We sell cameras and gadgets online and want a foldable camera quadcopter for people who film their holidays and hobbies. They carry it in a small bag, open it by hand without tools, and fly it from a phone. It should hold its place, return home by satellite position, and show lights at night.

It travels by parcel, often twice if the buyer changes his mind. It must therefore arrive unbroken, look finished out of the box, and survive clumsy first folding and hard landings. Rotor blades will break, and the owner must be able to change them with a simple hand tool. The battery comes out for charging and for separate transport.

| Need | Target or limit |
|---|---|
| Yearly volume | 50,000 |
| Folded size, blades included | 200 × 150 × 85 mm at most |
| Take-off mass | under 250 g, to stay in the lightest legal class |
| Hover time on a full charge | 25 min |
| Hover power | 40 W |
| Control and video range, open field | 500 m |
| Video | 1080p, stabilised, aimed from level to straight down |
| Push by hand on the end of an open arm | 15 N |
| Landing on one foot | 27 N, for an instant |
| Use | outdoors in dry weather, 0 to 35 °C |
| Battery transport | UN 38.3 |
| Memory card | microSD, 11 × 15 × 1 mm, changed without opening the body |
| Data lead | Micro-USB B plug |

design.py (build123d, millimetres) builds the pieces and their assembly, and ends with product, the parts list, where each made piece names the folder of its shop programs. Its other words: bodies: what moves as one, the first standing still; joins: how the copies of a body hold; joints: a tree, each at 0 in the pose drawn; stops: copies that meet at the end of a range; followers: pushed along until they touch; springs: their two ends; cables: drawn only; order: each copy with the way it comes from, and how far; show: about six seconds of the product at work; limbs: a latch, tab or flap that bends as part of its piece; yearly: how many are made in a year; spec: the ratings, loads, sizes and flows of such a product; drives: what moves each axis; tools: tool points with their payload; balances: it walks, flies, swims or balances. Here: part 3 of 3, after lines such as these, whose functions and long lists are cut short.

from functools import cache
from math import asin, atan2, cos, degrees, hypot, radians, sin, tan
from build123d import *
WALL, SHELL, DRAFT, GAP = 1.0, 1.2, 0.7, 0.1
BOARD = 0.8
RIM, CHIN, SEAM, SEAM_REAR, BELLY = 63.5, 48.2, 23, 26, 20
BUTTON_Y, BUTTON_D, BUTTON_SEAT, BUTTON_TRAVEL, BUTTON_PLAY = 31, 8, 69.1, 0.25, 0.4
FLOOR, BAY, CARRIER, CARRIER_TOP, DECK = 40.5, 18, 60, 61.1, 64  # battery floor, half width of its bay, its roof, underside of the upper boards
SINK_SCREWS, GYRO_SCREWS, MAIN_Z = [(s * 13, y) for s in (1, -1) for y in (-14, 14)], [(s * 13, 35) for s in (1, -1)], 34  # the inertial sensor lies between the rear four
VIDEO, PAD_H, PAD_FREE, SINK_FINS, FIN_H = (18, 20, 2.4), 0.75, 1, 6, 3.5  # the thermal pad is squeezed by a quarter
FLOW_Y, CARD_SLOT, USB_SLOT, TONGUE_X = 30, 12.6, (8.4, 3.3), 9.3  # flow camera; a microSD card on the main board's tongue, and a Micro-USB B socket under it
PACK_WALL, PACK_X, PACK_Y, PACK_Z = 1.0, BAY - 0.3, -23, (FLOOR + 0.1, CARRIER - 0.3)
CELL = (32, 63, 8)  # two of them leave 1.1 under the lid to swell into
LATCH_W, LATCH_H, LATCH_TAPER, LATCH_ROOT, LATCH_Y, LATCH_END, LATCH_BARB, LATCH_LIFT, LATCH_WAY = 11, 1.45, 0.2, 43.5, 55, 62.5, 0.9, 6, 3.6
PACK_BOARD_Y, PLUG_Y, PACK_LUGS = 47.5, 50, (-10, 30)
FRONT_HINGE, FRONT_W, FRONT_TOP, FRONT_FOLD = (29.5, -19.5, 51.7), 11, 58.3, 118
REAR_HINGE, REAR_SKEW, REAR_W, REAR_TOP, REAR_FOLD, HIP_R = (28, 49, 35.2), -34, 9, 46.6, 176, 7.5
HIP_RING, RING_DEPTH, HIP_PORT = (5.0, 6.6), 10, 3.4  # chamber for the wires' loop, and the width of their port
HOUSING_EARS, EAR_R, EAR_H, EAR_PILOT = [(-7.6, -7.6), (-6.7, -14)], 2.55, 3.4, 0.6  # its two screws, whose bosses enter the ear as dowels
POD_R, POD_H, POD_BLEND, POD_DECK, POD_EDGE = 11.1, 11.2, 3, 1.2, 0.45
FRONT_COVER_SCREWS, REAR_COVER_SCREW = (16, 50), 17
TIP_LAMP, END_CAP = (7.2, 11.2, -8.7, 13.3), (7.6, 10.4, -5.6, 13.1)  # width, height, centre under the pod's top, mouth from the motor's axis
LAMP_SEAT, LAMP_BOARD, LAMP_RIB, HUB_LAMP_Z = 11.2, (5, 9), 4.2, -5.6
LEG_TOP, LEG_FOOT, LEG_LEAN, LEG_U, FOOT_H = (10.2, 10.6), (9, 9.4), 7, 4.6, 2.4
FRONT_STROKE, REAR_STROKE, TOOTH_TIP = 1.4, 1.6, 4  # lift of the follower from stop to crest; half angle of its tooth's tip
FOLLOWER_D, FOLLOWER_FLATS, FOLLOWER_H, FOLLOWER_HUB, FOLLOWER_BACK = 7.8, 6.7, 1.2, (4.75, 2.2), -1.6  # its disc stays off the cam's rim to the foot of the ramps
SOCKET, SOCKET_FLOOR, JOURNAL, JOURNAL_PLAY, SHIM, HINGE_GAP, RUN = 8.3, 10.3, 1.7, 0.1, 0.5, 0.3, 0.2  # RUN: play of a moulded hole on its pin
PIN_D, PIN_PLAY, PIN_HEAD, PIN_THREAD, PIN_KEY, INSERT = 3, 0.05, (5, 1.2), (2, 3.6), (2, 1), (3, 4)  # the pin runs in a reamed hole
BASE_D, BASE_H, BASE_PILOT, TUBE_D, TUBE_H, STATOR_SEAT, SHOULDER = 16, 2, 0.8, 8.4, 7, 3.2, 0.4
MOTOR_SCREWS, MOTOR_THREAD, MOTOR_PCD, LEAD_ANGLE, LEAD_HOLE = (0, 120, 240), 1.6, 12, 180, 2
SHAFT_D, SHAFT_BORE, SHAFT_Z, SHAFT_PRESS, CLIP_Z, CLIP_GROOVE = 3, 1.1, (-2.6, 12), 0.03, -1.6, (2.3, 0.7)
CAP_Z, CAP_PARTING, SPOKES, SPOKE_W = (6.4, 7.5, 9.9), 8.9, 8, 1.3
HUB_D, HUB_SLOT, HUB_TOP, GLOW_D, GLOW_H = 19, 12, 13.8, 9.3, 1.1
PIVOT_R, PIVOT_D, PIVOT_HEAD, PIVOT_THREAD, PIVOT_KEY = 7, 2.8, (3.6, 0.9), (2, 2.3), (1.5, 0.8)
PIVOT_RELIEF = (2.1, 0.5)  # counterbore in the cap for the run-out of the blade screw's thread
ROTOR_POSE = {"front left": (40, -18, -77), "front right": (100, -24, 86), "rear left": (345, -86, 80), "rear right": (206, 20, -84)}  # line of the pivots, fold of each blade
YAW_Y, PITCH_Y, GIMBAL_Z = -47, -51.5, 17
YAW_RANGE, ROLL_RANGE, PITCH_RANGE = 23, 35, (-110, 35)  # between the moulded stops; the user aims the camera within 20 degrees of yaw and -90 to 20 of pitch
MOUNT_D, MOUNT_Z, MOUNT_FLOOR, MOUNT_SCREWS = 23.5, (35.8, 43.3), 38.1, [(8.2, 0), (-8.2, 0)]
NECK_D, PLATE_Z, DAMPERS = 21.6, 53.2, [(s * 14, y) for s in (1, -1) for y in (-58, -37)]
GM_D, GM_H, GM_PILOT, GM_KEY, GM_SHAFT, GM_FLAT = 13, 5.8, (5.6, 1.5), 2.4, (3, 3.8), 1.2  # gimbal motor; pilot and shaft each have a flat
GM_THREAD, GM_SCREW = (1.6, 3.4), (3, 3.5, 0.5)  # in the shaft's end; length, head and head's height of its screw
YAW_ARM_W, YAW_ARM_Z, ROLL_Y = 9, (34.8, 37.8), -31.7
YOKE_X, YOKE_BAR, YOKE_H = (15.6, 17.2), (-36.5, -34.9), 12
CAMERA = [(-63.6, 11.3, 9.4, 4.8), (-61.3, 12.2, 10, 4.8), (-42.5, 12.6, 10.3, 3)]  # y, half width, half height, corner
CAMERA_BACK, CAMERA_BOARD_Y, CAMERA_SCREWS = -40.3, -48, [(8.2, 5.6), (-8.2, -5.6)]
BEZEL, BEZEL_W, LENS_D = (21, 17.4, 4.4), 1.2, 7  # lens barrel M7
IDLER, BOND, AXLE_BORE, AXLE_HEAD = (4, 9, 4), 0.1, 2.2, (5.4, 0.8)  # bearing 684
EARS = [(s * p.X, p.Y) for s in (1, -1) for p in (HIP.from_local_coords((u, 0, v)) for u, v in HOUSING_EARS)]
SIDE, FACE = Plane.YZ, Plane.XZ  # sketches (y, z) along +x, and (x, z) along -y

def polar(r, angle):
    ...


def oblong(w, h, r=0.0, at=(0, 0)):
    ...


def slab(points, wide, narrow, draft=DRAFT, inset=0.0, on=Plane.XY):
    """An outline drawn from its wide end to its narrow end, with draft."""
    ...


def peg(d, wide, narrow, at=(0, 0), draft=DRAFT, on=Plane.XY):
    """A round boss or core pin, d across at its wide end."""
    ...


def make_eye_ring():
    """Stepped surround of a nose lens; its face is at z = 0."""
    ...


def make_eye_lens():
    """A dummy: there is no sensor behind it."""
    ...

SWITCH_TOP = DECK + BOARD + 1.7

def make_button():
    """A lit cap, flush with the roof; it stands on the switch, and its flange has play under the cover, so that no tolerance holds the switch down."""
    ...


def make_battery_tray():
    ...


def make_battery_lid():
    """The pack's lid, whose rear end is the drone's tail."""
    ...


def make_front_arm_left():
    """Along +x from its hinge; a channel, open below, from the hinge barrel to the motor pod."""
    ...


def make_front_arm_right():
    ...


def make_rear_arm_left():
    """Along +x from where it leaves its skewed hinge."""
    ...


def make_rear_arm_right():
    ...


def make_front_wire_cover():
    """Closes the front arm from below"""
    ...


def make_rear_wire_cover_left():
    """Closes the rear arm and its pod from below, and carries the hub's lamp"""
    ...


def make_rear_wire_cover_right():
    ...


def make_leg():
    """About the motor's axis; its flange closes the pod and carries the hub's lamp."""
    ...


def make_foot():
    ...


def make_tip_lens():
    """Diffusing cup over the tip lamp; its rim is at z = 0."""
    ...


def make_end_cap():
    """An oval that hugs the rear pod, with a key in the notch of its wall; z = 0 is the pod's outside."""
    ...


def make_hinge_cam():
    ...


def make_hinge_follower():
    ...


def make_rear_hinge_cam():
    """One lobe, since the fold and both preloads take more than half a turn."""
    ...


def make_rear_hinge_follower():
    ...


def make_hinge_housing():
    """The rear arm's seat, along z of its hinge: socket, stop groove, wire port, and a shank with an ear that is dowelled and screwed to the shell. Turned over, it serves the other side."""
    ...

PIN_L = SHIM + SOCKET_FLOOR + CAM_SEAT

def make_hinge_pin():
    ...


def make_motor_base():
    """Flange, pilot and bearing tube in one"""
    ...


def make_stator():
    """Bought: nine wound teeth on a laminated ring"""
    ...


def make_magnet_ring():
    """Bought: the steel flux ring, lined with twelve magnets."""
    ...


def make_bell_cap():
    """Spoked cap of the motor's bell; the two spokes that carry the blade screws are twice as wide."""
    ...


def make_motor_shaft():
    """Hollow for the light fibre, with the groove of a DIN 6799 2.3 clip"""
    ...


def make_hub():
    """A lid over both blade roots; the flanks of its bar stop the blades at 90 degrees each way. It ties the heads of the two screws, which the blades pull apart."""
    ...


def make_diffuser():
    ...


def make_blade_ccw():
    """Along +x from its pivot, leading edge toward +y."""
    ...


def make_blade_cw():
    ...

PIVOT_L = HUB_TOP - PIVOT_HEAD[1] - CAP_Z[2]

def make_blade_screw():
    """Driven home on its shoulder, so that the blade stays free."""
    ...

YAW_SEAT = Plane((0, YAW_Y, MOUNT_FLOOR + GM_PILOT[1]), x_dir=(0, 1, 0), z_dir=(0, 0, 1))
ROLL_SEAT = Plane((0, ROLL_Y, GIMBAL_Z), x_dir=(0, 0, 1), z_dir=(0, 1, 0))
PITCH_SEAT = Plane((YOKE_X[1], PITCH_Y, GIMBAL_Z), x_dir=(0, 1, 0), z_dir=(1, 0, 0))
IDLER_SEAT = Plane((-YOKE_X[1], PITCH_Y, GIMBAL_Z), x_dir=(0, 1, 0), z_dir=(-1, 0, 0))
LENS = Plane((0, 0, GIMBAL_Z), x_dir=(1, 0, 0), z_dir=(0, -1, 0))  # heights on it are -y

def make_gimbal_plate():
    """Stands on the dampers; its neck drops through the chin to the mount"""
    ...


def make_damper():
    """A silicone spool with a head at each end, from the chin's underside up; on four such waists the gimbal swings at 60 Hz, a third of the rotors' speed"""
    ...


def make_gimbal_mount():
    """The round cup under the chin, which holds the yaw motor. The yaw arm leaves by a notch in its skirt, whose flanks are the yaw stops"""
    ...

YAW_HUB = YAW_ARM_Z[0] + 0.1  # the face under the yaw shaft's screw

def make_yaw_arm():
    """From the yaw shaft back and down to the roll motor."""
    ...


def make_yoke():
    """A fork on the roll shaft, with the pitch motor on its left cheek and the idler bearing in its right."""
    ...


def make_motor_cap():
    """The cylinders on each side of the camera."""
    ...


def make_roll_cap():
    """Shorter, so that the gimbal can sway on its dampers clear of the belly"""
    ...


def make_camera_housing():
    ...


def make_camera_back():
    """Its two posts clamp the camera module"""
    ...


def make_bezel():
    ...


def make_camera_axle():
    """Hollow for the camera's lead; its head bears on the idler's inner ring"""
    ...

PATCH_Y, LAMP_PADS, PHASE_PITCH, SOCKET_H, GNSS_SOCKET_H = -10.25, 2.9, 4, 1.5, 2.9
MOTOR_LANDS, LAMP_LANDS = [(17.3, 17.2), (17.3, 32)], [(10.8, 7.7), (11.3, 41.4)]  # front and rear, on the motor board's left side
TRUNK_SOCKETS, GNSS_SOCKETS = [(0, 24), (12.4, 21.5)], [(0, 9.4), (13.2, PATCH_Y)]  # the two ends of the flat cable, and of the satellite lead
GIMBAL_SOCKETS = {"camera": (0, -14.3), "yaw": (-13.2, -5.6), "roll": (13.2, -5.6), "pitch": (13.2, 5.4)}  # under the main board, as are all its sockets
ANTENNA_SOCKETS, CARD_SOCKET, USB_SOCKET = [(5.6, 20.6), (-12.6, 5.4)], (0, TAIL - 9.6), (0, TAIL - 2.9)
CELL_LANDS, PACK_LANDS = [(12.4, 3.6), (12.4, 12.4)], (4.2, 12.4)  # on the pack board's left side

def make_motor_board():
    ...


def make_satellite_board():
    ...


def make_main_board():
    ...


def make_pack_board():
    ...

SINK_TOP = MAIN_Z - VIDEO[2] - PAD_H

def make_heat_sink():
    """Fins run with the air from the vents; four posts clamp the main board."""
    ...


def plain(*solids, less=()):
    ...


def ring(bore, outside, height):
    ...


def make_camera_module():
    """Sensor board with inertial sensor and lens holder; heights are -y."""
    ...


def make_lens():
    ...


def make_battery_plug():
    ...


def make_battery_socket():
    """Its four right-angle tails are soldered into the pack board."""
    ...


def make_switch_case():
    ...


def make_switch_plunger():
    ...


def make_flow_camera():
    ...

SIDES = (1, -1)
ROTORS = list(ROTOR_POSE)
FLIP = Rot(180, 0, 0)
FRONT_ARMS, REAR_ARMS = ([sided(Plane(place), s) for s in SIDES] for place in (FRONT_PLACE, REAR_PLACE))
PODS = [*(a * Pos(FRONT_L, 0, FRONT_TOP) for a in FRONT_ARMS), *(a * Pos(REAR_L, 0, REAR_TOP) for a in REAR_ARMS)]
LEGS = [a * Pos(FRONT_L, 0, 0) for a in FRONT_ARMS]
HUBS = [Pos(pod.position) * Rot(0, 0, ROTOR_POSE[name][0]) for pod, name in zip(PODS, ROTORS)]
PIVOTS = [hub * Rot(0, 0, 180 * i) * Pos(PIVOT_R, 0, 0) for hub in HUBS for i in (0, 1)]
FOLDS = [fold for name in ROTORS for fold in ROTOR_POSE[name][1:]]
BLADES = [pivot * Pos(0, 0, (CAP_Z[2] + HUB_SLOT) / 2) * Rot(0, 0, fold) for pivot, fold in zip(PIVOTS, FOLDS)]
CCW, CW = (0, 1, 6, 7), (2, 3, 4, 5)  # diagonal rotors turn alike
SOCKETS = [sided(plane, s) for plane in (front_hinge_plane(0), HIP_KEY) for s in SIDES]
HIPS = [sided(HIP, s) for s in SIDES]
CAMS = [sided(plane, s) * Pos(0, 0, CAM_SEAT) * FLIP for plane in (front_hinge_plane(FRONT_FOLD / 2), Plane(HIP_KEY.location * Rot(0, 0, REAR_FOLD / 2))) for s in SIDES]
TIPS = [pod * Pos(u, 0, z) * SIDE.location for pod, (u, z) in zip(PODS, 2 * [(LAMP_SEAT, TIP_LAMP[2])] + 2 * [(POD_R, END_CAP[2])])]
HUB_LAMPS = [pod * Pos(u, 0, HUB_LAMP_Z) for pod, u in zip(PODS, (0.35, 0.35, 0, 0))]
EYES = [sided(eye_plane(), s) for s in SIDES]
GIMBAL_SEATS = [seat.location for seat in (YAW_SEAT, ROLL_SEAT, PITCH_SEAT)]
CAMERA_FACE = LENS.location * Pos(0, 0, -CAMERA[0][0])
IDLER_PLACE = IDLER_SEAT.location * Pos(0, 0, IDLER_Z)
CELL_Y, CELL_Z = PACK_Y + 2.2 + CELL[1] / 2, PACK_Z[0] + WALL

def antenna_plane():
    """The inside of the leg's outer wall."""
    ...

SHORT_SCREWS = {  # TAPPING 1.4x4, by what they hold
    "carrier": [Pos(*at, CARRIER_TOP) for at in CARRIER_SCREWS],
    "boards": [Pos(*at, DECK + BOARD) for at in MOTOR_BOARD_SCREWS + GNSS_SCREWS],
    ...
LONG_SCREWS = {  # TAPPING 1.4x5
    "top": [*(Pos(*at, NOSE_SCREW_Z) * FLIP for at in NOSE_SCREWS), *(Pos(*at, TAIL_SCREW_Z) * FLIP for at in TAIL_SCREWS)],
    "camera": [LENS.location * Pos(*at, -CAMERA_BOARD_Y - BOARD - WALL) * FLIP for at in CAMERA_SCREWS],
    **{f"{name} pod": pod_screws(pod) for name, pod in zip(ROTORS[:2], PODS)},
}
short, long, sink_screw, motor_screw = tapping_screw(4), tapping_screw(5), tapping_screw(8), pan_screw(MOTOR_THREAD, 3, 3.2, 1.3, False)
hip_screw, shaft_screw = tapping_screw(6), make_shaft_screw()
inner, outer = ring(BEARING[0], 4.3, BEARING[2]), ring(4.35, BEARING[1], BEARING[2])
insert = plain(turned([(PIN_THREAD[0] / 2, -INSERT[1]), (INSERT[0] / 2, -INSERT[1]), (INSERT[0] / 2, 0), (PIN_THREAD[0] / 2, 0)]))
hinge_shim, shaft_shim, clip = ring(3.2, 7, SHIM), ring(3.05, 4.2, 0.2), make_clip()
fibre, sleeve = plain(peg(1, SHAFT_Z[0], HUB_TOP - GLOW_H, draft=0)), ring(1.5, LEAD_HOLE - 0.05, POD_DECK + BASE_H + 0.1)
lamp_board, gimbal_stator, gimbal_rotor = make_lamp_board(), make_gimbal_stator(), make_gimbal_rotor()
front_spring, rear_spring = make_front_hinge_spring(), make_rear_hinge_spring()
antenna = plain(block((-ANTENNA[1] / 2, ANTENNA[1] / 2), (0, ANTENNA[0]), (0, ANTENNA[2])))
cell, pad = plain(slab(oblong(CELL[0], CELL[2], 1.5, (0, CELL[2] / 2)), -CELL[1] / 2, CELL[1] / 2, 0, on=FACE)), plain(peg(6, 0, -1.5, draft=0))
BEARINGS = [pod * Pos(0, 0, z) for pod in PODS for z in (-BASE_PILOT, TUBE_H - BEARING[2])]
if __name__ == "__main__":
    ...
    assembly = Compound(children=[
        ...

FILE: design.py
        *[eye * make_eye_ring() for eye in EYES],  # Eye ring
        *[eye * Pos(0, 0, -2.4) * make_eye_lens() for eye in EYES],  # Eye lens
        Pos(0, BUTTON_Y, 0) * make_button(),  # Button-1
        Pos(0, 0, DECK) * make_motor_board(),  # Motor board-1
        Pos(0, BUTTON_Y, DECK + BOARD) * make_switch_case(),  # Switch case-1
        Pos(0, BUTTON_Y, DECK + BOARD) * make_switch_plunger(),  # Switch plunger-1
        Location() * make_battery_plug(),  # Battery plug-1
        Pos(0, 0, DECK) * make_satellite_board(),  # Satellite board-1
        Pos(0, PATCH_Y, DECK + BOARD) * plain(slab(oblong(18, 18, 1.5), 0, 2, 0), slab(oblong(13.5, 13.5), 2, 2.1, 0)),  # Patch antenna-1
        Pos(0, 0, MAIN_Z) * make_main_board(),  # Main board-1
        Pos(0, 0, MAIN_Z) * plain(slab(oblong(*VIDEO[:2], 0.5), 0, -VIDEO[2], 0)),  # Video module-1
        Pos(0, 0, SINK_TOP + PAD_H) * plain(slab(oblong(VIDEO[0] - 2, VIDEO[1] - 2), 0, -PAD_FREE, 0)),  # Thermal pad-1
        Location() * make_heat_sink(),  # Heat sink-1
        Pos(0, FLOW_Y, MAIN_Z) * make_flow_camera(),  # Flow camera-1
        Location() * make_battery_tray(),  # Battery tray-1
        Location() * make_battery_lid(),  # Battery lid-1
        *[Pos(0, CELL_Y, CELL_Z + k * CELL[2]) * cell for k in (0, 1)],  # Cell
        Pos(0, PACK_BOARD_Y, CELL_Z) * FACE.location * make_pack_board(),  # Pack board-1
        Location() * make_battery_socket(),  # Battery socket-1
        FRONT_ARMS[0] * make_front_arm_left(),  # Front left arm-1
        FRONT_ARMS[1] * make_front_arm_right(),  # Front right arm-1
        REAR_ARMS[0] * make_rear_arm_left(),  # Rear left arm-1
        REAR_ARMS[1] * make_rear_arm_right(),  # Rear right arm-1
        *[arm * make_front_wire_cover() for arm in FRONT_ARMS],  # Front wire cover
        REAR_ARMS[0] * make_rear_wire_cover_left(),  # Rear left wire cover-1
        REAR_ARMS[1] * make_rear_wire_cover_right(),  # Rear right wire cover-1
        *[leg * make_leg() for leg in LEGS],  # Leg
        *[leg * make_foot() for leg in LEGS],  # Foot
        *[leg * antenna_plane() * antenna for leg in LEGS],  # Antenna
        *[place * lamp_board for place in HUB_LAMPS + TIPS[:2]],  # Lamp board
        *[tip * make_tip_lens() for tip in TIPS[:2]],  # Tip lens
        *[tip * make_end_cap() for tip in TIPS[2:]],  # End cap
        *[hip * make_hinge_housing() for hip in HIPS],  # Hinge housing
        *[cam * make_hinge_cam() for cam in CAMS[:2]],  # Hinge cam
        *[cam * make_rear_hinge_cam() for cam in CAMS[2:]],  # Rear hinge cam
        *[cam * insert for cam in CAMS],  # Hinge insert
        *[socket * Pos(0, 0, FOLLOWER_BACK) * make_hinge_follower() for socket in SOCKETS[:2]],  # Hinge follower
        *[socket * Pos(0, 0, FOLLOWER_BACK) * make_rear_hinge_follower() for socket in SOCKETS[2:]],  # Rear hinge follower
        *[socket * Pos(0, 0, -SOCKET) * front_spring for socket in SOCKETS[:2]],  # Front hinge spring
        *[socket * Pos(0, 0, -SOCKET) * rear_spring for socket in SOCKETS[2:]],  # Rear hinge spring
        *[socket * Pos(0, 0, -SOCKET_FLOOR - SHIM) * hinge_shim for socket in SOCKETS],  # Hinge shim
        *[socket * Pos(0, 0, -SOCKET_FLOOR - SHIM) * FLIP * make_hinge_pin() for socket in SOCKETS],  # Hinge pin
        *[pod * make_motor_base() for pod in PODS],  # Motor base
        *[pod * Pos(*polar(MOTOR_PCD / 2, LEAD_ANGLE), -POD_DECK) * sleeve for pod in PODS],  # Lead sleeve
        *[pod * make_stator() for pod in PODS],  # Stator
        *[place * outer for place in BEARINGS],  # Motor bearing outer
        *[place * inner for place in BEARINGS],  # Motor bearing inner
        *[hub * make_magnet_ring() for hub in HUBS],  # Magnet ring
        *[hub * make_bell_cap() for hub in HUBS],  # Bell cap

        *[hub * make_motor_shaft() for hub in HUBS],  # Motor shaft
        *[hub * Pos(0, 0, CLIP_Z + 0.6) * shaft_shim for hub in HUBS],  # Shaft shim
        *[hub * Pos(0, 0, CLIP_Z) * clip for hub in HUBS],  # Shaft clip
        *[hub * fibre for hub in HUBS],  # Light fibre
        *[hub * make_hub() for hub in HUBS],  # Hub
        *[hub * Pos(0, 0, HUB_TOP - GLOW_H) * make_diffuser() for hub in HUBS],  # Diffuser
        *[BLADES[k] * make_blade_ccw() for k in CCW],  # Blade CCW
        *[BLADES[k] * make_blade_cw() for k in CW],  # Blade CW
        *[pivot * Pos(0, 0, HUB_TOP - PIVOT_HEAD[1]) * make_blade_screw() for pivot in PIVOTS],  # Blade screw
        *[Pos(*at, CHIN) * make_damper() for at in DAMPERS],  # Damper
        Location() * make_gimbal_plate(),  # Gimbal plate-1
        Pos(0, YAW_Y, 0) * make_gimbal_mount(),  # Gimbal mount-1
        Location() * make_yaw_arm(),  # Yaw arm-1
        Location() * make_yoke(),  # Yoke-1
        *[seat * gimbal_stator for seat in GIMBAL_SEATS],  # Gimbal stator
        *[seat * gimbal_rotor for seat in GIMBAL_SEATS],  # Gimbal rotor
        *[place * FLIP * shaft_screw for place in (Pos(0, YAW_Y, YAW_HUB), GIMBAL_SEATS[1] * Pos(0, 0, YOKE_BAR[0] - ROLL_Y))],  # Shaft screw
        ROLL_SEAT.location * make_roll_cap(),  # Roll cap-1
        *[seat.location * make_motor_cap() for seat in (PITCH_SEAT, IDLER_SEAT)],  # Motor cap
        IDLER_PLACE * ring(5.65, IDLER[1], IDLER[2]),  # Idler bearing outer-1
        IDLER_PLACE * ring(IDLER[0], 5.6, IDLER[2]),  # Idler bearing inner-1
        IDLER_PLACE * Pos(0, 0, IDLER[2]) * make_camera_axle(),  # Camera axle-1
        Location() * make_camera_housing(),  # Camera housing-1
        Location() * make_camera_back(),  # Camera back-1
        LENS.location * make_camera_module(),  # Camera module-1
        LENS.location * make_lens(),  # Lens-1
        CAMERA_FACE * make_bezel(),  # Bezel-1
        CAMERA_FACE * plain(peg(4, -2.8, -2.3, draft=0)),  # Window-1
        *[pod * Pos(*polar(MOTOR_PCD / 2, a), -POD_DECK) * FLIP * motor_screw for pod in PODS for a in MOTOR_SCREWS],  # Motor screw
        *[place * short for places in SHORT_SCREWS.values() for place in places],  # Short screw
        *[place * long for places in LONG_SCREWS.values() for place in places],  # Long screw
        *[Pos(*at, SINK_TOP - WALL) * FLIP * sink_screw for at in SINK_SCREWS],  # Sink screw
        *[Pos(*at, REAR_HINGE[2] - EAR_H / 2 + EAR_PILOT) * FLIP * hip_screw for at in EARS],  # Hip screw
    ])


# ================================================================ product
GREY, DARK, BLACK = "#55595b plastic", "#45484a plastic", "#26282a plastic"
GLOW = "#8fdcff plastic"


def made(name, material, finish, **more):
    return {name: {"folder": name.lower().replace(" ", "_"), "material": material, "finish": finish, **more}}


def bought(name, what, finish=None, material=None, grams=None, **more):
    return {name: {"bought": what, **{k: v for k, v in (("finish", finish), ("material", material), ("grams", grams)) if v}, **more}}


def thread(male, d, pitch, start, end):
    return {"male": male, "d": d, "pitch": pitch, "from": list(start), "to": list(end)}


NYLON, MOTOR_KIT = "PA6-GF30", "frameless outrunner motor 1603, 2800 rpm/V, 7.6 V 4.4 A"
GIMBAL_MOTOR, SWITCH = "brushless gimbal motor 1305 with bearings and two linear Hall sensors, 7.6 V 0.5 A", "tactile switch 4.2 x 3.4, 12 V 50 mA"
PIECES = {
    **made("Middle shell", "PC-ABS", GREY), **made("Top cover", "PC-ABS", "#6b6f71 plastic"), **made("Belly cover", "PC-ABS", GREY), **made("Carrier", "PC-ABS", BLACK),
    **made("Eye ring", "ABS", BLACK), **made("Eye lens", "PC", "clear"), **made("Button", "PC", "#d5e6f2 plastic"),
    **made("Battery tray", "PC-ABS V0", GREY), **made("Battery lid", "PC-ABS V0", GREY),
    **made("Front left arm", NYLON, GREY), **made("Front right arm", NYLON, GREY), **made("Rear left arm", NYLON, GREY), **made("Rear right arm", NYLON, GREY),
    **made("Front wire cover", NYLON, GREY), **made("Rear left wire cover", NYLON, GREY), **made("Rear right wire cover", NYLON, GREY),
    **made("Leg", NYLON, GREY), **made("Foot", "TPE", DARK), **made("Tip lens", "PC", GLOW), **made("End cap", "PC", DARK),
    **made("Hinge housing", NYLON, BLACK), **made("Hinge cam", "acetal (POM)", "white plastic"), **made("Hinge follower", NYLON, BLACK),
    **made("Rear hinge cam", "acetal (POM)", "white plastic"), **made("Rear hinge follower", NYLON, BLACK),
    **made("Front hinge spring", "spring steel", "steel"), **made("Rear hinge spring", "spring steel", "steel"),
    **made("Hinge pin", "bolt steel 23MnB4", "zinc steel", threads=[thread(True, PIN_THREAD[0], 0.4, (0, 0, -PIN_L), (0, 0, -PIN_L - PIN_THREAD[1]))]),
    **made("Motor base", "aluminium 6061-T6", "aluminium", threads=[thread(False, MOTOR_THREAD, 0.35, (*polar(MOTOR_PCD / 2, a), 0), (*polar(MOTOR_PCD / 2, a), BASE_H)) for a in MOTOR_SCREWS]),
    **made("Motor shaft", "stainless steel 303", "stainless steel"),
    **made("Bell cap", "aluminium A380", "black paint", threads=[thread(False, PIVOT_THREAD[0], 0.4, (s * PIVOT_R, 0, CAP_Z[2] - PIVOT_RELIEF[1]), (s * PIVOT_R, 0, CAP_Z[1])) for s in SIDES]),
    **made("Hub", NYLON, DARK), **made("Diffuser", "PC", GLOW), **made("Blade CCW", NYLON, "#606466 plastic"), **made("Blade CW", NYLON, "#606466 plastic"),
    **made("Blade screw", "bolt steel 23MnB4", "nickel", threads=[thread(True, PIVOT_THREAD[0], 0.4, (0, 0, -PIVOT_L), (0, 0, -PIVOT_L - PIVOT_THREAD[1]))]),
    **made("Damper", "silicone", "black rubber"), **made("Gimbal plate", NYLON, BLACK), **made("Gimbal mount", "PC-ABS", DARK), **made("Yaw arm", NYLON, DARK), **made("Yoke", NYLON, DARK),
    **made("Motor cap", "PC-ABS", DARK), **made("Roll cap", "PC-ABS", DARK), **made("Camera housing", "PC-ABS", "#37393b plastic"), **made("Camera back", "PC-ABS", "#37393b plastic"), **made("Bezel", "ABS", "#d4d6d8 paint"),
    **made("Camera axle", "aluminium 6061-T6", "aluminium"), **made("Heat sink", "aluminium A380", "aluminium"),
    **made("Motor board", "FR4", "black"), **made("Satellite board", "FR4", "black"), **made("Main board", "FR4", "black"), **made("Pack board", "FR4", "green"), **made("Lamp board", "FR4", "white"),
    **bought("Stator", MOTOR_KIT, "copper", "copper", 3.2), **bought("Magnet ring", MOTOR_KIT, "#b4b7ba paint", "steel", 3.3),
    **bought("Motor bearing outer", "BEARING 683"), **bought("Motor bearing inner", "BEARING 683"), **bought("Idler bearing outer", "BEARING 684"), **bought("Idler bearing inner", "BEARING 684"),
    **bought("Shaft shim", "shim washer 3 x 4.2 x 0.2", "brass", "brass"), **bought("Shaft clip", "DIN6799 2.3"), **bought("Light fibre", "PMMA optical fibre 1 mm", "clear", "acrylic"),
    **bought("Lead sleeve", "glass-silicone sleeving 1.5 mm, 3.3 long", "white rubber", "silicone"),
    **bought("Hinge insert", "INSERT M2x4"), **bought("Hinge shim", "NYLON M3"), **bought("Belly pad", "FOOT 6x1.5"),
    **bought("Gimbal stator", GIMBAL_MOTOR, "copper", "aluminium", 1.4),
    **bought("Gimbal rotor", GIMBAL_MOTOR, "steel", "steel", 1.3, threads=[thread(False, GM_THREAD[0], 0.35, (0, 0, -GM_SHAFT[1]), (0, 0, GM_THREAD[1] - GM_SHAFT[1]))]),
    **bought("Shaft screw", "wafer-head cross screw M1.6 x 3", "blackened steel", "steel", threads=[thread(True, GM_THREAD[0], 0.35, (0, 0, 0), (0, 0, -GM_SCREW[0]))]),
    **bought("Camera module", "1080p camera module with inertial sensor, 3.3 V 0.4 W", BLACK, "plastic", 1.3, threads=[thread(False, LENS_D, 0.35, (0, 0, 7 - CAMERA_BOARD_Y), (0, 0, 2 - CAMERA_BOARD_Y))]),
    **bought("Lens", "M7 x 0.35 lens, 3.6 mm", "#14161c plastic", "glass", 0.8, threads=[thread(True, LENS_D, 0.35, (0, 0, 3 - CAMERA_BOARD_Y), (0, 0, 9 - CAMERA_BOARD_Y))]),
    **bought("Window", "cover glass 4 x 0.5", "clear", "glass"),
    **bought("Cell", "lithium polymer pouch cell 803263, 3.8 V 2250 mAh", "aluminium", "lithium polymer", 33),
    **bought("Battery plug", "4-way blade connector, plug, 20 A", BLACK, "plastic", 0.6), **bought("Battery socket", "4-way blade connector, right-angle receptacle, 20 A", BLACK, "plastic", 0.7),
    **bought("Switch case", SWITCH, "steel", "plastic", 0.05), **bought("Switch plunger", SWITCH, BLACK, "plastic", 0.01),
    **bought("Patch antenna", "ceramic GNSS patch antenna 18 x 18 x 2", "#d8b79c plastic", "ceramic", 3), **bought("Antenna", "2.4 GHz printed strip antenna", BLACK, "plastic", 0.15),
    **bought("Video module", "1080p video encoder and Wi-Fi module, 3.3 V 1.5 W", "steel", "steel", 2), **bought("Thermal pad", "thermal gap pad 16 x 18 x 1", "#5ab4e6 plastic", "silicone"),
    **bought("Flow camera", "optical flow sensor module, 3.3 V 0.05 W", BLACK, "plastic", 0.6),
    # Motor screws, blade screws, shaft screws and hinge pins carry a nylon locking patch on the thread, which is no piece here
    **bought("Motor screw", "ISO7045 M1.6x3"), **bought("Short screw", "TAPPING 1.4x4"), **bought("Long screw", "TAPPING 1.4x5"), **bought("Sink screw", "TAPPING 1.4x8"),
    **bought("Hip screw", "TAPPING 1.4x6"),
}


def numbered(name, *numbers):
    return [f"{name}-{n}" for n in numbers]


def screws(name, table, key):
    first = sum(len(table[k]) for k in list(table)[:list(table).index(key)])
    return numbered(name, *range(first + 1, first + 1 + len(table[key])))


def short_screws(key):
    return screws("Short screw", SHORT_SCREWS, key)


def point(place, *local):
    return [round(v, 3) for v in (place * Pos(*local)).position]


def way(place, *local):
    return [round(a - b, 5) for a, b in zip((place * Pos(*local)).position, place.position)]


def put(copies, direction=None, travel=20):
    return {"put": [copies] if isinstance(copies, str) else copies, **({"from": list(direction), "travel": travel} if direction else {})}


def group(name, *steps):
    return {"group": name, "steps": list(steps)}


UP, DOWN, AHEAD, ASTERN, LEFT, RIGHT = (0, 0, 1), (0, 0, -1), (0, -1, 0), (0, 1, 0), (1, 0, 0), (-1, 0, 0)
ARMS = [f"{name.capitalize()} arm-1" for name in ROTORS]
COVERS = [*numbered("Front wire cover", 1, 2), "Rear left wire cover-1", "Rear right wire cover-1"]
SPRINGS = [*numbered("Front hinge spring", 1, 2), *numbered("Rear hinge spring", 1, 2)]
BLADE_NAMES = {k: f"Blade {hand}-{i + 1}" for hand, ks in (("CCW", CCW), ("CW", CW)) for i, k in enumerate(ks)}
BLADE_JOINTS = [f"{name} blade {i}" for name in ROTORS for i in (1, 2)]
SPIN = (1, -1, -1, 1)

bodies = {
    "frame": ["Middle shell-1"],
    "battery": ["Battery tray-1", "Battery lid-1", "Cell-1", "Cell-2", "Pack board-1", "Battery socket-1"],
    "button": ["Button-1"],
    "plunger": ["Switch plunger-1"],
    "yaw link": ["Yaw arm-1", "Gimbal rotor-1", "Gimbal stator-2", "Roll cap-1", "Shaft screw-1"],
    "roll link": ["Yoke-1", "Gimbal rotor-2", "Gimbal stator-3", "Motor cap-1", "Motor cap-2", "Idler bearing outer-1", "Shaft screw-2"],
    "camera": ["Camera housing-1", "Camera back-1", "Camera module-1", "Lens-1", "Bezel-1", "Window-1", "Gimbal rotor-3", "Idler bearing inner-1", "Camera axle-1", *screws("Long screw", LONG_SCREWS, "camera")],
}
joins = [
    *([f"Eye ring-{n}", "Middle shell-1", "glue"] for n in (1, 2)), *([f"Eye lens-{n}", f"Eye ring-{n}", "glue"] for n in (1, 2)), *([f"Belly pad-{n}", "Belly cover-1", "glue"] for n in (1, 2)),
    ["Switch case-1", "Motor board-1", "solder"], ["Battery plug-1", "Motor board-1", "solder"], ["Patch antenna-1", "Satellite board-1", "solder"],
    ["Video module-1", "Main board-1", "solder"], ["Flow camera-1", "Main board-1", "solder"], ["Thermal pad-1", "Video module-1", "glue"],
    ["Battery lid-1", "Battery tray-1", "glue"],  # on rim and lip, 350 mm2; the tray's four lugs take the pull on the grip
    ["Cell-1", "Battery tray-1", "glue"], ["Cell-2", "Cell-1", "glue"], ["Battery socket-1", "Pack board-1", "solder"],
    *([f"Damper-{n}", other, "snap"] for n in (1, 2, 3, 4) for other in ("Middle shell-1", "Gimbal plate-1")),
    ["Gimbal stator-1", "Gimbal mount-1", "glue"], ["Gimbal stator-2", "Yaw arm-1", "glue"], ["Gimbal stator-3", "Yoke-1", "glue"],
    ["Gimbal rotor-1", "Yaw arm-1", "glue"], ["Gimbal rotor-2", "Yoke-1", "glue"], ["Gimbal rotor-3", "Camera housing-1", "glue"],
    ["Roll cap-1", "Yaw arm-1", "glue"], ["Motor cap-1", "Yoke-1", "glue"], ["Motor cap-2", "Yoke-1", "glue"], ["Idler bearing outer-1", "Yoke-1", "glue"],
    ["Camera axle-1", "Camera housing-1", "glue"], ["Bezel-1", "Camera housing-1", "glue"], ["Window-1", "Lens-1", "glue"],
]
joints = [
    {"name": "battery", "type": "slide", "on": "frame", "moves": "battery", "at": [0, 20, 50], "axis": ASTERN, "range": [0, 84], "comes_out": True, "after": {"latch": LATCH_LIFT}},
    {"name": "button", "type": "slide", "on": "frame", "moves": "button", "at": [0, BUTTON_Y, BUTTON_SEAT], "axis": DOWN, "range": [-BUTTON_PLAY, BUTTON_TRAVEL], "holds_by": "hand"},
    {"name": "switch", "type": "slide", "on": "frame", "moves": "plunger", "at": [0, BUTTON_Y, SWITCH_TOP], "axis": DOWN, "range": [0, BUTTON_TRAVEL]},
    {"name": "gimbal yaw", "type": "hinge", "on": "frame", "moves": "yaw link", "at": [0, YAW_Y, MOUNT_FLOOR], "axis": UP, "range": [-YAW_RANGE, YAW_RANGE]},
    {"name": "gimbal roll", "type": "hinge", "on": "yaw link", "moves": "roll link", "at": [0, ROLL_Y, GIMBAL_Z], "axis": ASTERN, "range": [-ROLL_RANGE, ROLL_RANGE]},
    {"name": "gimbal pitch", "type": "hinge", "on": "roll link", "moves": "camera", "at": [0, PITCH_Y, GIMBAL_Z], "axis": RIGHT, "range": list(PITCH_RANGE)},
]
# Rotors: 2800 rpm/V is 3.4 mN m/A, so 2.4 A give 8 mN m and 4.4 A give 15; 16,000 rpm loaded on 7.6 V. All drives are direct; the gimbal's outrun the airframe, which turns at up to 250 degrees a second.
drives = [{"joint": f"gimbal {axis}", "by": [f"Gimbal stator-{n}", f"Gimbal rotor-{n}"], "rated": 0.004, "peak": 0.006, "speed": 400} for n, axis in enumerate(("yaw", "roll", "pitch"), 1)]
stops = [{"joint": "button", "at": -BUTTON_PLAY, "between": ["Button-1", "Top cover-1"]}, {"joint": "switch", "at": BUTTON_TRAVEL, "between": ["Switch plunger-1", "Switch case-1"]}]
stops += [{"joint": f"gimbal {axis}", "at": end, "between": between} for axis, ends, between in (
    ("yaw", (-YAW_RANGE, YAW_RANGE), ["Yaw arm-1", "Gimbal mount-1"]), ("roll", (-ROLL_RANGE, ROLL_RANGE), ["Yoke-1", "Yaw arm-1"]), ("pitch", PITCH_RANGE, ["Camera housing-1", "Yoke-1"])) for end in ends]
followers = [{"joint": "switch", "between": ["Switch plunger-1", "Button-1"], "toward": -1}]
springs, arm_steps, fold_steps, rotor_steps = [], [], [], []


def stow(k, outward=False):
    """Joint values that lay both blades of rotor k side by side along its arm."""
    heading = degrees(atan2(*way(PODS[k], 1 if outward else -1, 0, 0)[1::-1]))
    line, first, second = ROTOR_POSE[ROTORS[k]]
    side = 1 if first > second else -1
    return {f"{ROTORS[k]} rotor": round((heading - 90 * side - line + 180) % 360 - 180, 1), BLADE_JOINTS[2 * k]: 88 * side - first, BLADE_JOINTS[2 * k + 1]: -88 * side - second}


for k, name in enumerate(ROTORS):
    n, front, arm, rotor, socket, pod = k + 1, k < 2, f"{name} arm", f"{name} rotor", SOCKETS[k], PODS[k]
    insert, shim, pin = (f"Hinge {part}-{n}" for part in ("insert", "shim", "pin"))
    cam, follower = (f"Hinge {part}-{n}" if front else f"Rear hinge {part}-{n - 2}" for part in ("cam", "follower"))
    base, stator, magnets, cap, shaft = (f"{part}-{n}" for part in ("Motor base", "Stator", "Magnet ring", "Bell cap", "Motor shaft"))
    outers, inners, pivots = (numbered(part, 2 * k + 1, 2 * k + 2) for part in ("Motor bearing outer", "Motor bearing inner", "Blade screw"))
    motor_screws, hub_lamp, outward, inward = numbered("Motor screw", 3 * k + 1, 3 * k + 2, 3 * k + 3), f"Lamp board-{n}", way(pod, 1, 0, 0), way(socket, 0, 0, -1)
    tip, under = (f"Tip lens-{n}", f"Leg-{n}") if front else (f"End cap-{n - 2}", COVERS[k])
    holder, sleeve = arm if front else "frame", f"Lead sleeve-{n}"
    under_screws = screws("Long screw", LONG_SCREWS, f"{name} pod") if front else short_screws(f"{name} pod")

    bodies[arm] = [ARMS[k], COVERS[k], base, sleeve, stator, *outers, *motor_screws, hub_lamp, tip, *under_screws, *short_screws(f"{name} cover"),
                   *([under, f"Foot-{n}", f"Antenna-{n}", f"Lamp board-{n + 4}", SPRINGS[k]] if front else [cam, insert, pin, shim])]
    bodies[f"{name} follower"] = [follower]
    bodies[rotor] = [magnets, cap, shaft, *inners, *pivots, *(f"{part}-{n}" for part in ("Shaft shim", "Shaft clip", "Light fibre", "Hub", "Diffuser"))]
    joins += [[insert, "Middle shell-1" if front else ARMS[k], "press"]]
    joins += [[cam, "Middle shell-1" if front else ARMS[k], "press"]]
    joins += [[i, shaft, "press"] for i in inners]  # a push fit; the rings are held by their balls, and the shaft by cap, shim and clip
    joins += [[stator, base, "glue"], [sleeve, base, "glue"], *([o, base, "glue"] for o in outers), [magnets, cap, "glue"], [shaft, cap, "press"],
              [f"Light fibre-{n}", shaft, "glue"], [f"Diffuser-{n}", f"Hub-{n}", "glue"], [hub_lamp, under, "glue"], [tip, ARMS[k], "glue"]]
    if front:
        joins += [[f"Foot-{n}", under, "snap"], [f"Antenna-{n}", under, "glue"], [f"Lamp board-{n + 4}", ARMS[k], "glue"]]

    # The rear arms fold first; each arm folds with its blades stowed.
    after = {**stow(k, True), **stow(k + 2), f"{ROTORS[k + 2]} fold": REAR_FOLD} if front else stow(k)
    travel = FRONT_FOLD if front else REAR_FOLD
    joints += [{"name": f"{name} fold", "type": "hinge", "on": "frame", "moves": arm, "at": point(socket, 0, 0, 0), "axis": [v * SIDES[k % 2] for v in inward], "range": [0, travel],
                "holds_by": [follower, cam], "after": after, "lifted": True},
               {"name": f"{name} detent", "type": "slide", "on": holder, "moves": f"{name} follower", "at": point(socket, 0, 0, -1), "axis": inward,
                "range": [0, FRONT_STROKE if front else REAR_STROKE]},
               {"name": rotor, "type": "hinge", "on": arm, "moves": rotor, "at": point(pod, 0, 0, TUBE_H / 2), "axis": UP}]
    stops += [{"joint": f"{name} fold", "at": end, "between": [ARMS[k], "Middle shell-1" if front else f"Hinge housing-{n - 2}"]} for end in (0, travel)]
    followers += [{"joint": f"{name} detent", "between": [follower, cam], "toward": -1}]
    springs += [{"copy": SPRINGS[k], "from": [holder, point(socket, 0, 0, -SOCKET)], "to": [f"{name} follower", point(socket, 0, 0, FOLLOWER_BACK)]}]
    drives += [{"joint": rotor, "by": [stator, magnets], "rated": 0.008, "peak": 0.015, "speed": 96000}]
    for b in (2 * k, 2 * k + 1):
        bodies[BLADE_JOINTS[b]] = [BLADE_NAMES[b]]
        joints += [{"name": BLADE_JOINTS[b], "type": "hinge", "on": rotor, "moves": BLADE_JOINTS[b], "at": point(BLADES[b], 0, 0, 0), "axis": UP, "range": [-90 - FOLDS[b], 90 - FOLDS[b]], "holds_by": "load"}]
        stops += [{"joint": BLADE_JOINTS[b], "at": end - FOLDS[b], "between": [BLADE_NAMES[b], f"Hub-{n}"]} for end in (-90, 90)]

    lean = way(pod, sin(radians(LEG_LEAN)), 0, cos(radians(LEG_LEAN)))
    arm_steps += [
        group(f"{name} bell", put(cap), put(shaft, DOWN), put(magnets, DOWN), put(f"Light fibre-{n}", UP)),  # then balanced with putty, which is no piece here
        # A tubular anvil backs the upper inner ring through the empty lower seat while the bell goes in; the lower bearing is then pushed on by its inner ring, against the shaft's top end.
        group(f"{name} motor", put(base), put([outers[1], inners[1]], UP), put(sleeve, DOWN), put(stator, UP), put(f"@{name} bell", UP), put([outers[0], inners[0]], DOWN),
              put(f"Shaft shim-{n}", DOWN), put(f"Shaft clip-{n}", way(HUBS[k], -1, 0, 0))),
        group(f"{name} underside", put(under), *([put(f"Foot-{n}", [-v for v in lean]), put(f"Antenna-{n}", way(LEGS[k] * antenna_plane(), 0, 0, 1), 45)] if front else []), put(hub_lamp, UP)),
        group(arm, put(ARMS[k]), put(f"@{name} motor", UP), put(motor_screws, DOWN), *([put(f"Lamp board-{n + 4}", outward)] if front else []), put(tip, outward),
              put(f"@{name} underside", DOWN), put(under_screws, DOWN, 55 if front else 20), *([put(COVERS[k], DOWN)] if front else []), put(short_screws(f"{name} cover"), DOWN),
              *([] if front else [put(copy, inward) for copy in (insert, cam, follower, SPRINGS[k], f"Hinge housing-{n - 2}", shim, pin)]))]
    # The follower stands in the cam's rim and the spring on the follower's hub, and the socket comes down over both.
    if front:
        fold_steps += [*(put(copy, UP) for copy in (insert, cam, follower, SPRINGS[k])), {"put": [f"@{arm}"], "path": [[0, 0, 2.2], way(pod, 0, 0.15 * SIDES[k], 8), way(pod, 0, 0.3 * SIDES[k], 20)]},
                       put(shim, inward), put(pin, inward, 30)]
    else:
        fold_steps += [put(f"@{arm}", DOWN, 30), put(numbered("Hip screw", 2 * k - 3, 2 * k - 2), DOWN)]
    rotor_steps += [put([BLADE_NAMES[2 * k], BLADE_NAMES[2 * k + 1]], UP), put(f"Hub-{n}", UP), put(pivots, UP), put(f"Diffuser-{n}", UP)]

order = [
    *arm_steps,
    group("camera", put("Camera housing-1"), group("module", put("Camera module-1"), put("Lens-1", AHEAD), put("Window-1", AHEAD)), put("@module", ASTERN, 25), put("Camera back-1", ASTERN),
          put(screws("Long screw", LONG_SCREWS, "camera"), ASTERN), put("Bezel-1", AHEAD)),
    group("gimbal", put("Gimbal mount-1"), put(["Gimbal stator-1", "Gimbal rotor-1"], UP), put("Yaw arm-1", DOWN), put("Shaft screw-1", DOWN), put(["Gimbal stator-2", "Gimbal rotor-2"], ASTERN),
          put("Yoke-1", AHEAD, 30), put("Shaft screw-2", AHEAD), put(["Idler bearing outer-1", "Idler bearing inner-1"], RIGHT), put("@camera", AHEAD, 30), put("Camera axle-1", RIGHT),
          put(["Gimbal stator-3", "Gimbal rotor-3"], LEFT), put("Motor cap-1", LEFT), put("Motor cap-2", RIGHT), put("Roll cap-1", ASTERN)),
    group("motor board", put("Motor board-1"), put(["Switch case-1", "Switch plunger-1"], UP), put("Battery plug-1", DOWN)),
    group("satellite board", put("Satellite board-1"), put("Patch antenna-1", UP)),
    group("main board", put("Main board-1"), put(["Video module-1", "Flow camera-1"], DOWN), put("Thermal pad-1", DOWN)),
    group("pack board", put("Pack board-1"), put("Battery socket-1", ASTERN)),
    group("battery", put("Battery tray-1"), put("Cell-1", UP, 25), put("Cell-2", UP), put("@pack board", UP, 25), put("Battery lid-1", UP, 25)),
    put("Middle shell-1"), *fold_steps,
    put("Carrier-1", UP), put(short_screws("carrier"), UP), put("@motor board", UP), put("@satellite board", UP), put(short_screws("boards"), UP),
    put(numbered("Damper", 1, 2, 3, 4), UP), put("Gimbal plate-1", UP, 25), put("@gimbal", DOWN), put(short_screws("mount"), UP, 25),
    put(numbered("Eye ring", 1, 2), AHEAD), put(numbered("Eye lens", 1, 2), AHEAD), put("Button-1", UP), put("Top cover-1", UP), put(screws("Long screw", LONG_SCREWS, "top"), DOWN, 50),
    put("@main board", DOWN, 25), put(short_screws("main board"), DOWN), put("Heat sink-1", DOWN), put(numbered("Sink screw", 1, 2, 3, 4), DOWN), put("Belly cover-1", DOWN, 25), put(short_screws("belly"), DOWN),
    put(numbered("Belly pad", 1, 2), DOWN), *rotor_steps, put("@battery", ASTERN, 90),
]


def loom(d, colours, *runs, lands=()):
    """Cores of diameter d, side by side along runs of (body, points); with lands, each core starts on its own."""
    spots = [(body, Vector(*p)) for body, points in runs for p in points]
    spread = d / 2 / sin(radians(180 / len(colours))) if len(colours) > 1 else 0
    across, cores = Vector(0.2, 0.3, 1), [{"d": d, "finish": f"{colour} rubber", "through": []} for colour in colours]
    for i, (body, p) in enumerate(spots):
        heading = (spots[min(i + 1, len(spots) - 1)][1] - spots[max(i - 1, 0)][1]).normalized()
        across = (across - heading * across.dot(heading)).normalized()
        for k, core in enumerate(cores):
            u, v = polar(spread, 360 * k / len(cores))
            at = Vector(lands[k]) if lands and i == 0 else p + across * u + heading.cross(across) * v
            core["through"].append([body, [round(c, 2) for c in at], [round(c, 3) for c in heading]])
    return cores


def along(place, side, *points):
    return [point(place, x, side * y, z) for x, y, z in points]


def mirrored(side, *points):
    return [(side * x, y, z) for x, y, z in points]


def motor_lands(side, x, y):
    return [(side * x, y + k * PHASE_PITCH - side, TOP) for k in (-1, 0, 1)]


def lamp_lands(side, x, y):
    return [(side * x + u, y, TOP) for u in (-0.75, 0.75)]


def up_the_neck(name, x):
    """From a socket under the main board round its front or side edge, up the air shaft and down the neck, where the loom hangs free for the yaw."""
    u, v = GIMBAL_SOCKETS[name]
    side, far = (1 if u > 0 else -1), 0.8 * (v > 0)
    out = [(x, v - 2.2, UNDER_MAIN), (x, -20.5, 33.6)] if not u else mirrored(side, (abs(u) + 2.2, v, UNDER_MAIN), (18.4 + far, v - 2, 33.2), (18.6 + far, -10, 35.6 + far), (15.4, -10.4 - far, 37.4), (9, -11 - far, 37.6), (abs(x) + 1, -16.5, 37.4))
    return [*out, (x, -22.8, 37.4), (x, -25.2, 42), (x, -26.6, 50), (x, -31, 56.6), (x, -38, 56), (x, -39.2, 49), (x, -38.9, 43.5)]


def round_roll_hub(side):
    """Down between yaw arm and yoke, in a bight that is long enough for the whole roll, and along the yoke's cheek."""
    y = (YOKE_BAR[1] + ROLL_Y - GM_PILOT[1]) / 2
    return [("yaw link", mirrored(side, (1.6, -36.4, 30.6), (1.6, y, 25.5), (3.4, y, 20), (4.4, y, 15), (7, y, 12.2))), ("roll link", mirrored(side, (10.8, y, 14.6), (15.5, y, 17), (17.6, y - 0.3, 17), (18, -36.5, 17), (18, -43, 17)))]


# Supply rails
#   VBAT 7.6 V, 18 A peak: two cells -> pack board (20 A of fuses, protection, thermistor) -> blade connector -> bridges on the motor board
#   VSYS 7.6 V, 2 A: power switch on the motor board, closed by the button and held by the flight controller -> both 3.3 V rails, and the gimbal's stages by the flat cable
#   VLAMP 7.6 V, 0.09 A: VSYS -> resettable 0.2 A fuse on the motor board -> the four lamp leads
#   the pack is charged outside the drone, by its four blades: plus, minus, thermistor and the tap between the cells
#   3.3 V, 2 A: step-down converter on the main board -> flight and gimbal controllers, sensors, video module, memory card, and by a resettable fuse the camera and the gimbal's Hall sensors
#   3.3 V, 0.25 A: regulator on the motor board -> the four motor controllers, and the satellite board by its lead
# Loads and their cables
#   rotor motors, 4.4 A peak each: a bridge of six transistors and a controller each on the motor board, by three colour-coded cores through the arm's hinge
#   hub and tip lamps, 15 mA each: lamp switch on the motor board, by a two-core lead beside that loom
#   gimbal motors, 0.5 A each, and their Hall sensors: a three-phase stage and two analogue inputs each of the gimbal's own controller, by a seven-core loom each with a keyed plug
#   camera module: video module, and its inertial sensor: gimbal controller, each on a bus of its own, by a twelve-core loom through the hollow axle
#   antennas: video module, by a coaxial lead in each front arm
#   memory card: video module, in a socket at the tail;  USB socket under it: flight controller, for firmware and logs
#   satellite receiver and compass: flight controller, by a six-core lead and the flat cable;  button: power switch and flight controller, which also stops the motors
TOP, UNDER_MAIN, LAMP_TOP = DECK + BOARD + 0.1, MAIN_Z - 1, HUB_LAMP_Z + BOARD
PHASES, LAMP_LEAD = (0.65, ["black", "grey", "white"]), (0.4, ["red", "black"])
MOTOR_LOOM, CAMERA_LOOM = (0.46, 3 * ["black"]), (0.6, 3 * ["black"])
TO_STATOR, TO_LAMP = ((-9.5, 0.3, -5.2), (-6.9, 0, -4.4), (-6, 0, -2), (-6, 0, 2.3)), ((-8, -1.8, -5.8), (-3.5, -2, -4), (0.2, -LAMP_PADS, LAMP_TOP))
cables = []
for k, s in enumerate(SIDES):
    arm, place, pod = f"{ROTORS[k]} arm", FRONT_ARMS[k], PODS[k]

    def hinge_loop(z, v):
        """A bight in the head gives the 11 mm that the wires need to wrap round the barrel as the arm folds, and draws them back; their braided sleeve is left off"""
        bight = mirrored(s, (19.4, -23, z + 3.4), (19.4, -30.5, z + 2.6), (21.6, -32.4, z + 2), (23.8, -30, z + 1.4))
        return ("frame", [*bight, *along(place, s, (1, -7.4, z + 0.6))]), (arm, along(place, s, (3.9, -5.7, z), (6, -3.4, z), (9, -2.4, z), (16, v, z), (50, v, z), (60, v / 4, z - 1)))

    cables += loom(*PHASES, ("frame", mirrored(s, (*MOTOR_LANDS[0], TOP), (19.2, 13, 66.4), (20.4, 8, 65.6), (20.4, 3, 64.6), (20.4, -7, 63.6), (20.2, -15, 59))), *hinge_loop(54.6, -3.1),
                   (arm, along(pod, s, *TO_STATOR)), lands=motor_lands(s, *MOTOR_LANDS[0]))
    cables += loom(*LAMP_LEAD, ("frame", mirrored(s, (*LAMP_LANDS[0], TOP), (13.5, 5.4, 66.2), (18.3, 3.6, 65.6), (19, -7, 63.4), (19, -15, 58))), *hinge_loop(53.3, -3.3),
                   (arm, along(pod, s, *TO_LAMP)), lands=lamp_lands(s, *LAMP_LANDS[0]))
    cables += loom(*LAMP_LEAD, (arm, along(pod, s, (0.2, LAMP_PADS, LAMP_TOP), (3.5, 2.2, -4.2), (7.5, 0, -5.8), (LAMP_SEAT, 0, TIP_LAMP[2] + LAMP_PADS))))
    u, v = ANTENNA_SOCKETS[k]
    under = [(u, v, UNDER_MAIN), *mirrored(s, *([(11, 17.6, 31.4)] if s > 0 else []), (17, min(v - 1, 16), 31.6), (20.4, min(v - 6, 9), 31.4), (20.6, -6, 33), (20.6, -10.5, 36))]
    cables += loom(0.8, ["grey"], ("frame", [*under, *mirrored(s, (17.4, -10.9, 38.2), (15.9, -14, 37.6), (16.4, -18.6, 37.6), (19.4, -20.8, 40), (20.4, -19, 47), (20.4, -18, 53))]), *hinge_loop(52.3, -3.1),
                   (arm, along(pod, s, (-7, -1, -7), (-3, -4.6, -7.4), (2, -4.8, -7.4), (5.5, -2, -9), (7.3, 0, -14.2))))

    arm, place, pod, hip = f"{ROTORS[k + 2]} arm", REAR_ARMS[k], PODS[k + 2], HIPS[k]
    for cores, lands, start, lane, rise, deeper, v, end in (
            (PHASES, motor_lands(s, *MOTOR_LANDS[1]), ((*MOTOR_LANDS[1], TOP), (19.2, 35.6, 66.4)), 38.8, -0.6, 0, 2.6, TO_STATOR),
            (LAMP_LEAD, lamp_lands(s, *LAMP_LANDS[1]), ((*LAMP_LANDS[1], TOP), (14, 42.4, 66.4), (19.4, 42, 66)), 40.6, 0.9, 1.2, -2.6, TO_LAMP)):
        # one free loop from the port across the chamber into the arm
        loop = [(*polar(sum(HIP_RING) / 2, a - 8 * rise * (a < 200)), z + deeper * (a > 200)) for a, z in ((187, 2.2), (212, 4.3), (245, 5.9), (280, 6.9), (312, 7.7))]
        cables += loom(*cores, ("frame", [*mirrored(s, *start, (20.4, lane, 61), (20, lane, 42), (20.1, lane + 1.4, 35.6 + rise), (20.8, 43.6, 35.2 + rise)), *along(hip, s, (-6.3, rise, -2.8), (-5.8, rise, -0.3))]),
                       (arm, [*along(hip, s, *loop, (5.5, deeper - 2.1, 9.4)), *along(place, s, (11, v / 2, 35.5 + rise), (REAR_COVER_SCREW, v, 38), (40, v / 3, 41)), *along(pod, s, *end)]), lands=lands)

# The gimbal's looms are threaded with bare ends; then their insulation-displacement plugs are pressed on.
for name, cores, lane, end in (
        ("camera", CAMERA_LOOM, -1.3, [*round_roll_hub(-1), ("roll link", [(-18.6, -44.5, 17), (-21.6, -45.1, 17), (-23, -49, 17)]), ("camera", [(-21, PITCH_Y, GIMBAL_Z), (-11, PITCH_Y, GIMBAL_Z), (-6.5, CAMERA_BOARD_Y - 0.2, GIMBAL_Z)])]),
        ("pitch", MOTOR_LOOM, 1.5, [*round_roll_hub(1), ("roll link", [(17.9, -45, 17)])]),
        ("roll", MOTOR_LOOM, 0.2, [("yaw link", [(0, -36.6, 31), (0, -32.5, GIMBAL_Z + 13), (0, -30.7, 28.4), (0, -30.9, 25.8), (0, -31, 23.5)])])):
    cables += loom(*cores, ("frame", up_the_neck(name, lane)), ("yaw link", [(lane, -38.7, YAW_ARM_Z[1]), (lane, -38.7, YAW_ARM_Z[0])]), *end)
cables += loom(*MOTOR_LOOM, ("frame", [*up_the_neck("yaw", -2.9), (-2.9, -41.2, YAW_SEAT.origin.Z + 1)]))

FLAT_WAY = [(*TRUNK_SOCKETS[0], TOP + SOCKET_H), (8, 24, 67.2), (17, 21, 67.6), (20.6, 18, 65), (20.6, 17, 58), (19.9, 17, 41), (19.2, 19, 35), (17.4, 21, 31.6), (*TRUNK_SOCKETS[1], MAIN_Z - SOCKET_H)]
for lane in range(-3, 4):
    cables += loom(0.4, ["orange"], ("frame", [(x, y + 0.4 * lane, z) for x, y, z in FLAT_WAY]))
cables += loom(0.4, ["red", *5 * ["black"]], ("frame", [(*GNSS_SOCKETS[0], TOP + GNSS_SOCKET_H), (3, 6, 69.4), (11, 0, 69.2), (13.2, -6.5, 69.2), (*GNSS_SOCKETS[1], TOP + GNSS_SOCKET_H)]))
for (x, z), outer in zip(CELL_LANDS, ("black", "red")):
    for s, colour in ((1, outer), (-1, "white")):
        cables += loom(1.6, [colour], ("battery", [(s * x, CELL_Y + CELL[1] / 2, CELL_Z + z), (s * x, PACK_BOARD_Y - BOARD, CELL_Z + z)]))

ALL_STOWED = {joint: value for k in range(4) for joint, value in stow(k, k < 2).items()}
SPREAD = {joint: -fold for joint, fold in zip(BLADE_JOINTS, FOLDS)}
folded = lambda ks, part: {f"{ROTORS[k]} fold": part * (FRONT_FOLD if k < 2 else REAR_FOLD) for k in ks}
spun = lambda turns: {f"{name} rotor": 360 * turns * spin for name, spin in zip(ROTORS, SPIN)}

product = {
    "name": "Folding camera quadcopter",
    "yearly": 50000,
    "pieces": PIECES,
    "bodies": bodies,
    "joins": joins,
    "joints": joints,
    "stops": stops,
    "followers": followers,
    "springs": springs,
    "limbs": [{"name": "latch", "of": "Battery tray-1", "box": [[-LATCH_W / 2 - 0.4, LATCH_ROOT, FLOOR - 1], [LATCH_W / 2 + 0.4, LATCH_END + 1, PACK_Z[0] + LATCH_H + 0.2]], "at": [0, LATCH_ROOT, PACK_Z[0] + LATCH_H / 2], "axis": LEFT, "range": [0, LATCH_LIFT]}],
    "drives": drives,
    "tools": [{"on": "Lens-1", "at": [0, CAMERA[0][0], GIMBAL_Z], "payload_kg": 0}],
    "balances": True,
    "cables": cables,
    "order": order,
    "show": [
        {"move": SPREAD, "seconds": 0.5},
        {"light": True, "seconds": 0.2},
        {"move": {**spun(3), "gimbal pitch": -80, "gimbal yaw": 18}, "seconds": 1.2, "steady": True},
        {"move": {**spun(6), "gimbal pitch": 10, "gimbal yaw": -18}, "seconds": 1.2, "steady": True},
        {"move": {**spun(8), "gimbal pitch": 0, "gimbal yaw": 0, "gimbal roll": 25}, "seconds": 0.8, "steady": True},
        {"move": {**{joint: value + spun(9).get(joint, 0) for joint, value in ALL_STOWED.items()}, "gimbal roll": 0}, "seconds": 0.7},
        {"move": folded((2, 3), 1), "seconds": 0.9},
        {"move": folded((0, 1), 1), "seconds": 0.9},
    ],
    "spec": {"grams": 248, "volts": 7.6, "watts": 40, "run_hours": 0.42,
             # a hand that pushes an arm against its stop, and a landing on one foot at ten times the weight, which lasts only an instant
             "loads": [{"joint": "front left fold", "newtons": 15}, {"joint": "rear left fold", "newtons": 15}, {"on": "Foot-1", "newtons": 27, "way": UP}]},
}
